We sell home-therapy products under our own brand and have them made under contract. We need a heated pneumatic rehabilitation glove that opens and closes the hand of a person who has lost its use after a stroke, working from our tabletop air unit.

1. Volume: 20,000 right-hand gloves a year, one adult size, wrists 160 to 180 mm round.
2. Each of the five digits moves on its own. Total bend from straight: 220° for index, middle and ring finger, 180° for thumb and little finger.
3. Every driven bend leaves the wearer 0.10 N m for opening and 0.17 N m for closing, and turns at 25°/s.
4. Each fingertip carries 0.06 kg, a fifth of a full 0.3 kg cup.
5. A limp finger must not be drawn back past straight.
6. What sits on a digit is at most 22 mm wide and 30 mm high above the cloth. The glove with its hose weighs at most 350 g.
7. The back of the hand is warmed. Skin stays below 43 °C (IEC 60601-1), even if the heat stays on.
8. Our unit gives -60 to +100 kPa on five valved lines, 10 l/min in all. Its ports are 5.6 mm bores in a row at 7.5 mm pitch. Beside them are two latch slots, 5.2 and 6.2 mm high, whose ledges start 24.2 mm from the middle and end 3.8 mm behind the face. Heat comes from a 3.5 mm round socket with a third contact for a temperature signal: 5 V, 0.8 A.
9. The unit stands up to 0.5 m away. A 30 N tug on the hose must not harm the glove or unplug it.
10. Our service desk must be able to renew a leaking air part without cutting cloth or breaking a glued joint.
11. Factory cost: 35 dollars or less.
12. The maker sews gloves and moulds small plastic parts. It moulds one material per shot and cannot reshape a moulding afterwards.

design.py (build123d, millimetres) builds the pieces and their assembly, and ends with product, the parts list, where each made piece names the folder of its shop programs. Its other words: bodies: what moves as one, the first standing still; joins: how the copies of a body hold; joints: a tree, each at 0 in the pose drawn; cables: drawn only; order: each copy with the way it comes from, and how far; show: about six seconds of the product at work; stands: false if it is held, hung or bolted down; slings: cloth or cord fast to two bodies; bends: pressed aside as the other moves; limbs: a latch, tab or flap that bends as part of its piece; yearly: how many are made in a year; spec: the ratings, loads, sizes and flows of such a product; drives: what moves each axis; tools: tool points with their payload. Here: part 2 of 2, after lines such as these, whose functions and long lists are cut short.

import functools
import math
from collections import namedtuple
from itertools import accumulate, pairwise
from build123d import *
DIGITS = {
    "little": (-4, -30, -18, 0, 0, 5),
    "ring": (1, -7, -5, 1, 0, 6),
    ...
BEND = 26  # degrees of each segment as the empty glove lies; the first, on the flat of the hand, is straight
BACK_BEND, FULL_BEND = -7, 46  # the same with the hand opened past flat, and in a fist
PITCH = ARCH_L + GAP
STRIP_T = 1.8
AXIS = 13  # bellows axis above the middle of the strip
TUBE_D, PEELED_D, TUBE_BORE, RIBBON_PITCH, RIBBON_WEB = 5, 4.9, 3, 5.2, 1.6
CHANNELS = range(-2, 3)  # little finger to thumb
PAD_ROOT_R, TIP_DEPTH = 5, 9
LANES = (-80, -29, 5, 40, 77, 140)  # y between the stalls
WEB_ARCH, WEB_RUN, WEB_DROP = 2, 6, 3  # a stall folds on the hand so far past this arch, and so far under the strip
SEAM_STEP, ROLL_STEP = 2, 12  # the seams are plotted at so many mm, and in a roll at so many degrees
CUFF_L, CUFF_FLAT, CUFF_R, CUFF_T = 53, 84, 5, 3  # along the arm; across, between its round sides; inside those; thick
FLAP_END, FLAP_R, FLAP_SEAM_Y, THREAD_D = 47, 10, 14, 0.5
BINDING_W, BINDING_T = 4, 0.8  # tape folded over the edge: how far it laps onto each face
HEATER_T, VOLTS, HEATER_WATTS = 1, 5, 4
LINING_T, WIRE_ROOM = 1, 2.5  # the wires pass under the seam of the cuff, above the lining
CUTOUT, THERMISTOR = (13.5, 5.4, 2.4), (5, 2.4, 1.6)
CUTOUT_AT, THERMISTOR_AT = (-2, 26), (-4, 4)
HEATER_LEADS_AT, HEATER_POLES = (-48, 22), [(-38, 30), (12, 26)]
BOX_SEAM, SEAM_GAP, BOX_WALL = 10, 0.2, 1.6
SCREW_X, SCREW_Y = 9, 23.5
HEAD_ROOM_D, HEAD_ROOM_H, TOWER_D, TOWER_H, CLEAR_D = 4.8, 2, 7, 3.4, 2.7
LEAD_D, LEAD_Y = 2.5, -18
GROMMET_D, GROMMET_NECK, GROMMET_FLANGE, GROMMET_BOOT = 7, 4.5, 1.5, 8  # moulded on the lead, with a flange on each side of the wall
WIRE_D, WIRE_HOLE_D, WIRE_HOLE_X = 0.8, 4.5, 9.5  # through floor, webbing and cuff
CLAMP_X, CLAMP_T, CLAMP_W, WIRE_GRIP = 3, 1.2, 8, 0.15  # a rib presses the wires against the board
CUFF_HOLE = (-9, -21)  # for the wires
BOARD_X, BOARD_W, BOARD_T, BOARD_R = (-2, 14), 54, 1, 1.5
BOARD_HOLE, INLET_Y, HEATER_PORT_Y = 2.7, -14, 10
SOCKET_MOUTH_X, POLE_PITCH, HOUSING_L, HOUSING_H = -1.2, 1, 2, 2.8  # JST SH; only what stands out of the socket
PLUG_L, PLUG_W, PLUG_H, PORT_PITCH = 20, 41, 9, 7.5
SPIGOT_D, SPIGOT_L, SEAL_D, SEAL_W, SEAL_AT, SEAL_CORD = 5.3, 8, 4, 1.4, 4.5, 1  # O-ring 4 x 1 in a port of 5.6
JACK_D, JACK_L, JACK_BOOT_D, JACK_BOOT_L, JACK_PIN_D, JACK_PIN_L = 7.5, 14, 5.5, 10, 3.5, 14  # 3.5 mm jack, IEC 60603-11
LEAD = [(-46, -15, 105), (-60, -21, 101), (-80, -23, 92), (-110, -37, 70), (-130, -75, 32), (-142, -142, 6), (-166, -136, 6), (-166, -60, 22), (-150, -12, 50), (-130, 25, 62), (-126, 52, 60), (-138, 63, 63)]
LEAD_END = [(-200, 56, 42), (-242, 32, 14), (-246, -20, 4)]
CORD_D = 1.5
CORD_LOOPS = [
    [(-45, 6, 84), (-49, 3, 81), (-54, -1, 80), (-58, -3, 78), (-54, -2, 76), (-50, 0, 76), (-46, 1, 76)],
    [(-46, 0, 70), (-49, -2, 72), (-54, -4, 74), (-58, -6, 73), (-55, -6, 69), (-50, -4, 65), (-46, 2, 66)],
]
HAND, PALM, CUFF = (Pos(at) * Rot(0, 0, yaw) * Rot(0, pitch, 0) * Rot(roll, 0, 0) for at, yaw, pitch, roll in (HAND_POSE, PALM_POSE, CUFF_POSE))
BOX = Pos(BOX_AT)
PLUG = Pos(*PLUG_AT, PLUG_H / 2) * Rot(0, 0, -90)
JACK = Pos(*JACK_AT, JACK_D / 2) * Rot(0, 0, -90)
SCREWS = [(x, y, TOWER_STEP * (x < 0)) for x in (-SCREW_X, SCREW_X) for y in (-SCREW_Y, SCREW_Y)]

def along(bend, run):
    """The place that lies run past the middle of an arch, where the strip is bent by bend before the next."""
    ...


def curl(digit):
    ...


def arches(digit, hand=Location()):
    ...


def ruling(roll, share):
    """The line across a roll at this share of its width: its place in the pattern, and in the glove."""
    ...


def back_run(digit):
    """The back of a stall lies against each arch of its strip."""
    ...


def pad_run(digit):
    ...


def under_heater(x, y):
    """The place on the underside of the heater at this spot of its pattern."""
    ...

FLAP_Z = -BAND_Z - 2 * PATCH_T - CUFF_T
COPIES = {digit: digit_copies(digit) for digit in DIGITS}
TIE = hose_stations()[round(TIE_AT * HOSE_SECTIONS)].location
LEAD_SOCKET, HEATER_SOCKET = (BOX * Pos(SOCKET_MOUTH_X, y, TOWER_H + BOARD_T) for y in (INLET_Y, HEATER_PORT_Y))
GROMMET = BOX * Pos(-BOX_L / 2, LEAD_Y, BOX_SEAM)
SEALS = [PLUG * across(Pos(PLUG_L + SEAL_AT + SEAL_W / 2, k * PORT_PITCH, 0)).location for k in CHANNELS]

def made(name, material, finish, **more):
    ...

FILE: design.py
def point(place, x=0.0, y=0.0, z=0.0):
    return [round(v, 3) for v in (place * Pos(x, y, z)).position]


def way(place, x=0.0, y=0.0, z=0.0):
    return [round(v, 5) for v in (place * Pos(x, y, z)).position - place.position]


BLACK_CLOTH, GRIP_CLOTH, BLACK_RUBBER, BLACK_PLASTIC = "#222124 fabric", "#2e2f33 fabric", "#202127 rubber", "#26262a plastic"
WALLS = {digit: f"{digit.title()} side wall" for digit in DIGITS}
pieces = {
    **made("Glove back", "fabric", BLACK_CLOTH),
    **made("Glove palm", "fabric", GRIP_CLOTH),
    **{name: piece for wall in WALLS.values() for name, piece in made(wall, "fabric", BLACK_CLOTH).items()},
    **made("Lining", "fabric", BLACK_CLOTH),
    **made("Cuff", "fabric", "#26242a fabric"),
    **made("Hook patch", "fabric", BLACK_CLOTH),
    **made("Loop patch", "fabric", BLACK_CLOTH),
    **made("Root link", "TPU", BLACK_RUBBER),
    **made("Link", "TPU", BLACK_RUBBER),
    **made("Tip arch", "TPU", BLACK_RUBBER),
    **made("Coupler", "PP", BLACK_PLASTIC),
    **made("Inlet nipple", "PP", BLACK_PLASTIC),
    **made("Box strap", "fabric", BLACK_CLOTH),
    **made("Box base", "ABS", BLACK_PLASTIC),
    **made("Box lid", "ABS", BLACK_PLASTIC),
    **made("Hose plug", "acetal (POM)", BLACK_PLASTIC),
    "Root bellows": {"bought": "LDPE bellows to drawing, straight, necks bored to 9.2 mm", "material": "LDPE", "finish": BLACK_RUBBER, "grams": 0.74, "flexible": True},
    "Bellows": {"bought": "LDPE bellows to drawing, curved, necks bored to 9.2 mm", "material": "LDPE", "finish": BLACK_RUBBER, "grams": 0.85, "flexible": True},
    "Junction board": {"bought": "junction board to drawing, 16 x 54, soldered", "material": "FR4", "finish": "green", "grams": 2},
    "Cuff binding": {"bought": "polyester binding tape 14 mm", "material": "fabric", "finish": BLACK_CLOTH, "grams": 2},
    "Heater": {"bought": "carbon-fibre heating cloth 5 V 4 W, 98 x 62", "material": "fabric", "finish": "#8a4a22 fabric", "grams": 5},
    "Thermal cut-out": {"bought": "miniature bimetal thermostat 43 C, opens when hot, 2 A", "finish": "white plastic", "grams": 0.6},
    "Thermistor": {"bought": "NTC thermistor 10 kohm", "finish": "black plastic", "grams": 0.1},
    "Lead connector": {"bought": "JST SHR-03V-S plug, 3 poles, 1 A", "finish": "white plastic", "grams": 0.05},
    "Heater connector": {"bought": "JST SHR-04V-S plug, 4 poles, 1 A", "finish": "white plastic", "grams": 0.06},
    "Lead grommet": {"bought": "strain-relief grommet, moulded on the 2.5 mm lead", "material": "TPE", "finish": BLACK_RUBBER, "grams": 0.2},
    "Box screw": {"bought": "TAPPING 2.2x9.5", "finish": "blackened steel"},
    "Ribbon hose": {"bought": "polyurethane ribbon air hose, five tubes 5 x 3, 8 bar", "material": "TPU", "finish": "#1f1f21 rubber", "grams": 54, "tube": TUBE_D},
    "Hose tie": {"bought": "hook-and-loop cable tie 14 mm", "material": "fabric", "finish": BLACK_CLOTH, "grams": 0.6},
    "O-ring": {"bought": "ORING 4x1", "material": "rubber NBR"},
    "Heater plug": {"bought": "moulded 3.5 mm jack plug, 3 poles, 2 A", "finish": "black plastic", "grams": 3},
}

# A bellows works on 175 mm2 at a lever of 13 mm. Folds and strip take 0.035 N m to come straight, so all segments are straight together at
# -0.15 bar. That leaves the wearer's finger 0.10 N m when it is straight at -0.6 bar, and 0.17 N m in the fist at 1 bar.
BAR, PEAK_TORQUE, RATED_TORQUE, SPEED = 1, 0.17, 0.1, 25
STROKE = [BACK_BEND - BEND, FULL_BEND - BEND]  # the straight root segment curls as far from its rest as the others
# Degrees of each segment from the root on, and of the stall. On a hand those over the knuckle and the middle joint turn most
OPEN, GRIP = ((-2, -26, -32, -5, -5, -5), -70), ((1, 10, 20, 4, 4, 4), 41)
STALL_SWING = [OPEN[1], GRIP[1]]
bodies, joints, limbs, slings, bends, drives, tools, flows = {"hand": []}, [], [], [], [], [], [], []
HINGES = {digit: [f"{digit} {n + 1}" for n in range(len(curl(digit)))] for digit in DIGITS}

joins = [
    ["Heater-1", "Glove back-1", "sew"], ["Lining-1", "Heater-1", "sew"], ["Thermal cut-out-1", "Heater-1", "glue"], ["Thermistor-1", "Heater-1", "glue"],
    *([f"{wall}-1", cloth, "sew"] for wall in WALLS.values() for cloth in ("Glove back-1", "Glove palm-1")),
    *(["Cuff-1", cloth, "sew"] for cloth in ("Glove back-1", "Glove palm-1", "Cuff binding-1", "Loop patch-1", "Hook patch-1", "Box strap-1")),
    ["Box strap-1", "Box base-1", "sew"], ["Ribbon hose-1", "Hose plug-1", "press"], ["Hose tie-1", "Ribbon hose-1", "tie"],
]
INWARD = way(HAND, 0, 0, -1)
order = [
    {"put": ["Glove back-1"]},
    {"group": "heater", "steps": [{"put": ["Heater-1"]}, {"put": ["Thermal cut-out-1", "Thermistor-1"], "from": INWARD, "travel": 10}, {"put": ["Lining-1"], "from": INWARD, "travel": 15}]},
    {"put": ["@heater"], "from": INWARD, "travel": 25},
    *({"put": [f"{wall}-1"], "from": way(arches(digit, HAND)[WEB_ARCH + 1], 0, 0, -1), "travel": 25} for digit, wall in WALLS.items()),
    {"put": ["Glove palm-1"], "from": way(HAND, -1, 0, -1), "travel": 30},
    {"group": "cuff", "steps": [
        {"put": ["Cuff-1"]}, *({"put": [patch], "from": way(CUFF, 1), "travel": CUFF_L} for patch in ("Loop patch-1", "Hook patch-1")), {"put": ["Cuff binding-1"], "from": way(CUFF, -1), "travel": CUFF_L + BINDING_W},
        {"put": ["Box strap-1"], "from": [0, 0, 1], "travel": 20}, {"put": ["Box base-1"], "from": [0, 0, 1], "travel": 30}]},
    {"put": ["@cuff"], "from": way(CUFF, -1), "travel": 35},
    # The heater's wires are drawn up through the cuff before their contacts go into the connector
    {"put": ["Junction board-1"], "from": [0, 0, 1], "travel": 15},
    {"put": ["Lead connector-1", "Heater connector-1"], "path": [[-5, 0, 0], [0, 0, 15]]},
    {"put": ["Lead grommet-1"], "from": [0, 0, 1], "travel": 15},
    {"put": ["Ribbon hose-1"], "path": [[0, 0, 5], [0, -150, 0]]},
    {"put": ["Box lid-1"], "from": [0, 0, 1], "travel": 15},
    {"put": [f"Box screw-{k + 1}" for k in range(len(SCREWS))], "from": [0, 0, -1], "travel": 15},  # the open cuff folds away from the box's ends
]
for k, (digit, part) in zip(CHANNELS, COPIES.items()):
    places, names = arches(digit, HAND), ["hand", *HINGES[digit]]
    links, barbs, bellows = part.values()
    joins += [[link, barb, "press"] for n, link in enumerate(links) for barb in barbs[n:n + 2]]
    joins += [[bellow, barb, "press"] for bellow, ends in zip(bellows, pairwise(barbs)) for barb in ends] + [["Ribbon hose-1", barbs[0], "press"]]
    # Polyurethane adhesive holds the strip all along the back; it is listed at the root and at the tip
    joins += [[link, "Glove back-1", "glue"] for link in (links[0], links[-1])]
    for n, (bend, (before, name)) in enumerate(zip(curl(digit), pairwise(names))):
        bodies[name] = [links[n + 1], barbs[n + 1], *bellows[n + 1:n + 2]]
        # The strip bends evenly between two arches
        joints.append({"name": name, "type": "hinge", "on": before, "moves": name, "at": point(places[n] * along(bend, PITCH / 2), 0, 0, STRIP_T / 2), "axis": way(places[n], 0, 1),
                       "range": [BACK_BEND - bend, STROKE[1]], "flexes": bellows[n]})
        slings.append([links[n], before, name])
        # Each bellows drives its own segment. Those of a digit share one air line, so the controller has five channels for the 28
        drives.append({"joint": name, "by": [bellows[n], barbs[n + 1]], "rated": RATED_TORQUE, "peak": PEAK_TORQUE, "speed": SPEED})
    web, opened = places[WEB_ARCH] * along(BEND, WEB_RUN) * Pos(0, 0, -WEB_DROP), dict.fromkeys(names[WEB_ARCH:], STROKE[0])
    back, pad, wall = f"{digit} back", f"{digit} pad", f"{WALLS[digit]}-1"
    for name, cloth, top, more in ((back, "Glove back-1", ruling(back_run(digit)[1], 0.6)[1].origin.Z, {"with": [wall], "after": opened | {pad: STALL_SWING[1]}}),
                                   (pad, "Glove palm-1", pad_run(digit)[0].place.origin.Z - WEB_DROP, {"after": opened | {back: STALL_SWING[0]}})):
        box = [[DIGITS[digit][0] + PITCH, LANES[k + 2], -5 * PITCH], [5 * PITCH, LANES[k + 3], round(top)]]
        limbs.append({"name": name, "of": cloth, "box": box, "at": point(web), "axis": way(web, 0, 1), "range": STALL_SWING, **more})
    slings.append([wall, "hand", back])
    bends += [[wall, links[1]], *(["Glove back-1", link] for link in links[1:])]  # the strip presses the cloth along with it
    # Each arch is set over the eye of the link before. The strip is bent open for each coupler; each bellows is squeezed short, and a fork in its end fold pushes the wetted neck home
    steps = [{"put": [links[0]]}, *({"put": [link], "from": way(place, 0, 0, 1), "travel": 25} for link, place in zip(links[1:], places[1:]))]
    steps += [{"put": [barb], "path": [way(place, -PITCH / 2), way(place, 0, 0, PITCH)]} for barb, place in zip(barbs[:0:-1], places[:0:-1])]
    steps += [{"put": [barbs[0]], "from": way(places[0], -1), "travel": 15}]
    steps += [{"put": [bellow], "from": way(place * along(bend, PITCH / 2), 0, 0, 1), "travel": 25} for bellow, place, bend in zip(bellows, places, curl(digit))]
    order += [{"group": digit, "steps": steps}, {"put": [f"@{digit}"], "from": way(places[0], 1), "travel": 60}]
    tools.append({"on": links[-1], "at": point(places[-1], 0, 0, -2 * TIP_DEPTH), "payload_kg": 0.06})  # at the finger's pad: a fifth of a full cup
    flows.append({"of": "air", "bar": BAR, "in": point(PLUG, PLUG_L + SPIGOT_L - 1, k * PORT_PITCH), "out": point(places[-1], 2, 0, AXIS), "bore": 1.5})
order += [
    {"put": ["Hose plug-1"], "from": way(PLUG, 1), "travel": 15},
    {"put": [f"O-ring-{k + 1}" for k in range(len(SEALS))], "from": way(PLUG, 1), "travel": 10},
    {"put": ["Heater plug-1"], "from": [0, 0, 1], "travel": 15},  # it comes moulded on its lead
    {"put": ["Hose tie-1"], "in_place": "wound"},
]


def pose(stroke, *digits, share=1.0):
    """These digits, or all, at this share of a stroke."""
    turns, stall = stroke
    return {name: round(turn * share, 1) for digit in digits or DIGITS for name, turn in (*zip(HINGES[digit], turns), (f"{digit} back", stall), (f"{digit} pad", stall))}


def cable(d, finish, *through):
    """Through points, or pairs of a point and the way that the cable runs there."""
    return {"d": d, "finish": finish, "through": [["hand", *stop] if len(stop) == 2 else ["hand", list(stop)] for stop in through]}


def heater_wire(k, to, *end):
    """From the k-th place of the heater's connector, back under the board through the clamp, down through the cuff, and above the lining to a spot of the heater."""
    y, ahead, down = (k - 1.5) * POLE_PITCH, [1, 0, 0], [0, 0, -1]
    hole, start = CUFF * Pos(*CUFF_HOLE, CUFF_R), Vector(HEATER_LEADS_AT) + Vector(0, y)
    steps = math.ceil((Vector(to) - start).length / SEAM_STEP / 2)
    quilted = [point(under_heater(spot.X, spot.Y), 0, 0, -HEATER_T / 2) for spot in (start + (Vector(to) - start) * n / steps for n in range(steps + 1))]
    return cable(WIRE_D, "black plastic", (point(HEATER_SOCKET, -HOUSING_L, -y, HOUSING_H / 2), [-1, 0, 0]), (point(BOX, y - SCREW_X, HEATER_PORT_Y / 2, TOWER_H + BOARD_T), [0, -1, -0.3]),
                 (point(BOX, BOARD_X[0], y, TOWER_H - WIRE_D), ahead), (point(BOX, CLAMP_X, y, TOWER_H - WIRE_D / 2), ahead), (point(BOX, WIRE_HOLE_X, y), down),
                 (point(hole, -WIRE_D, y, CUFF_T), way(hole, 0, 0, -1)), (point(hole, CUFF_T, y, WIRE_D / 2 - WIRE_ROOM), way(hole, 1)), *quilted, *end)


def binding_seam():
    """The stitching along the flap's binding."""
    inset, low = BINDING_W - BINDING_T, FLAP_Z - CUFF_T / 2 - BINDING_T
    near, far, start, end, corner = inset - CUFF_L, -inset, -CUFF_FLAT / 2, FLAP_END - inset, FLAP_END - FLAP_R
    stops = [(near, start, 0, 1), (near, corner, 0, 1), (FLAP_R - CUFF_L, end, 1, 0), (-FLAP_R, end, 1, 0), (far, corner, 0, -1), (far, start, 0, -1)]
    return cable(THREAD_D, BLACK_CLOTH, *((point(CUFF, x, y, low), way(CUFF, u, v)) for x, y, u, v in stops))


def lead_of(k, at, size, side):
    """The k-th wire, to the end of the part that lies at this spot under the heater."""
    place = under_heater(*at)
    return heater_wire(k, (at[0] - size[0] / 2 - 2 * SEAM_STEP, at[1] + side), (point(place, -size[0] / 2, -side, WIRE_D / 2), way(place, 1)))


CUTOUT_PLACE = under_heater(*CUTOUT_AT)
# Air: the tabletop unit is taken to give -0.6 to +1 bar through one valve for each digit, which vents when the power fails or
# its pause key is pressed. Plug port > tube > inlet nipple > the bellows and couplers of that digit > the shut tip arch.
# Heater rail: 5 V, 0.8 A from the unit, pulsed for three levels. Jack tip > lead > J1.1 > resettable fuse > J2.4 > heater >
# cut-out > J2.3 > J1.2 > lead > jack sleeve. The thermistor on J2.1 and J2.2 divides the rail with R1; J1.3 > lead > jack ring.
cables = [
    cable(LEAD_D, "black rubber", (point(LEAD_SOCKET, -HOUSING_L, 0, HOUSING_H / 2), [-1, 0, 0]), *((point(GROMMET, x), [-1, 0, 0]) for x in (BOX_WALL + GROMMET_FLANGE, -GROMMET_BOOT)),
          *LEAD, (point(TIE, (len(CHANNELS) - 1) * RIBBON_PITCH / 2 + TUBE_D / 2 + LEAD_D / 2), way(TIE, 0, 0, 1)), *LEAD_END, (point(JACK, -JACK_BOOT_L), way(JACK, 1))),
    *(lead_of(k, THERMISTOR_AT, THERMISTOR, (k - 0.5) * POLE_PITCH) for k in range(2)),
    lead_of(2, CUTOUT_AT, CUTOUT, 0),
    heater_wire(3, HEATER_POLES[0]),
    cable(WIRE_D, "red plastic", (point(CUTOUT_PLACE, CUTOUT[0] / 2, 0, WIRE_D / 2), way(CUTOUT_PLACE, 1)), point(under_heater(*HEATER_POLES[1]))),
    cable(THREAD_D, BLACK_CLOTH, *(point(CUFF, x, FLAP_SEAM_Y, FLAP_Z - CUFF_T / 2) for x in (BINDING_W - CUFF_L, -BINDING_W))),  # the seam across the flap
    binding_seam(),
    *(cable(CORD_D, BLACK_CLOTH, *loop) for loop in CORD_LOOPS),
]

product = {
    "name": "Pneumatic hand rehabilitation glove",
    "yearly": 20000,
    "pieces": pieces, "bodies": bodies, "joins": joins, "joints": joints, "limbs": limbs, "slings": slings, "bends": bends, "drives": drives, "tools": tools, "order": order,
    "stands": False,
    "cables": cables,
    "show": [
        {"move": pose(OPEN), "seconds": 1.6},
        {"move": pose(GRIP, "thumb", "index"), "seconds": 2.2},
        {"move": pose(GRIP), "seconds": 2.2},
        {"move": pose(OPEN, share=0.3), "seconds": 1.3},
    ],
    "spec": {
        "grams": 310,  # an estimate: glove 235, hose, lead and plugs 75
        "volts": VOLTS, "watts": HEATER_WATTS, "hot": {"Heater-1": 41}, "flows": flows,
        "loads": [{"on": "Box base-1", "newtons": 30, "way": [-1, 0, 0]}],  # a tug on the hose
    },
}
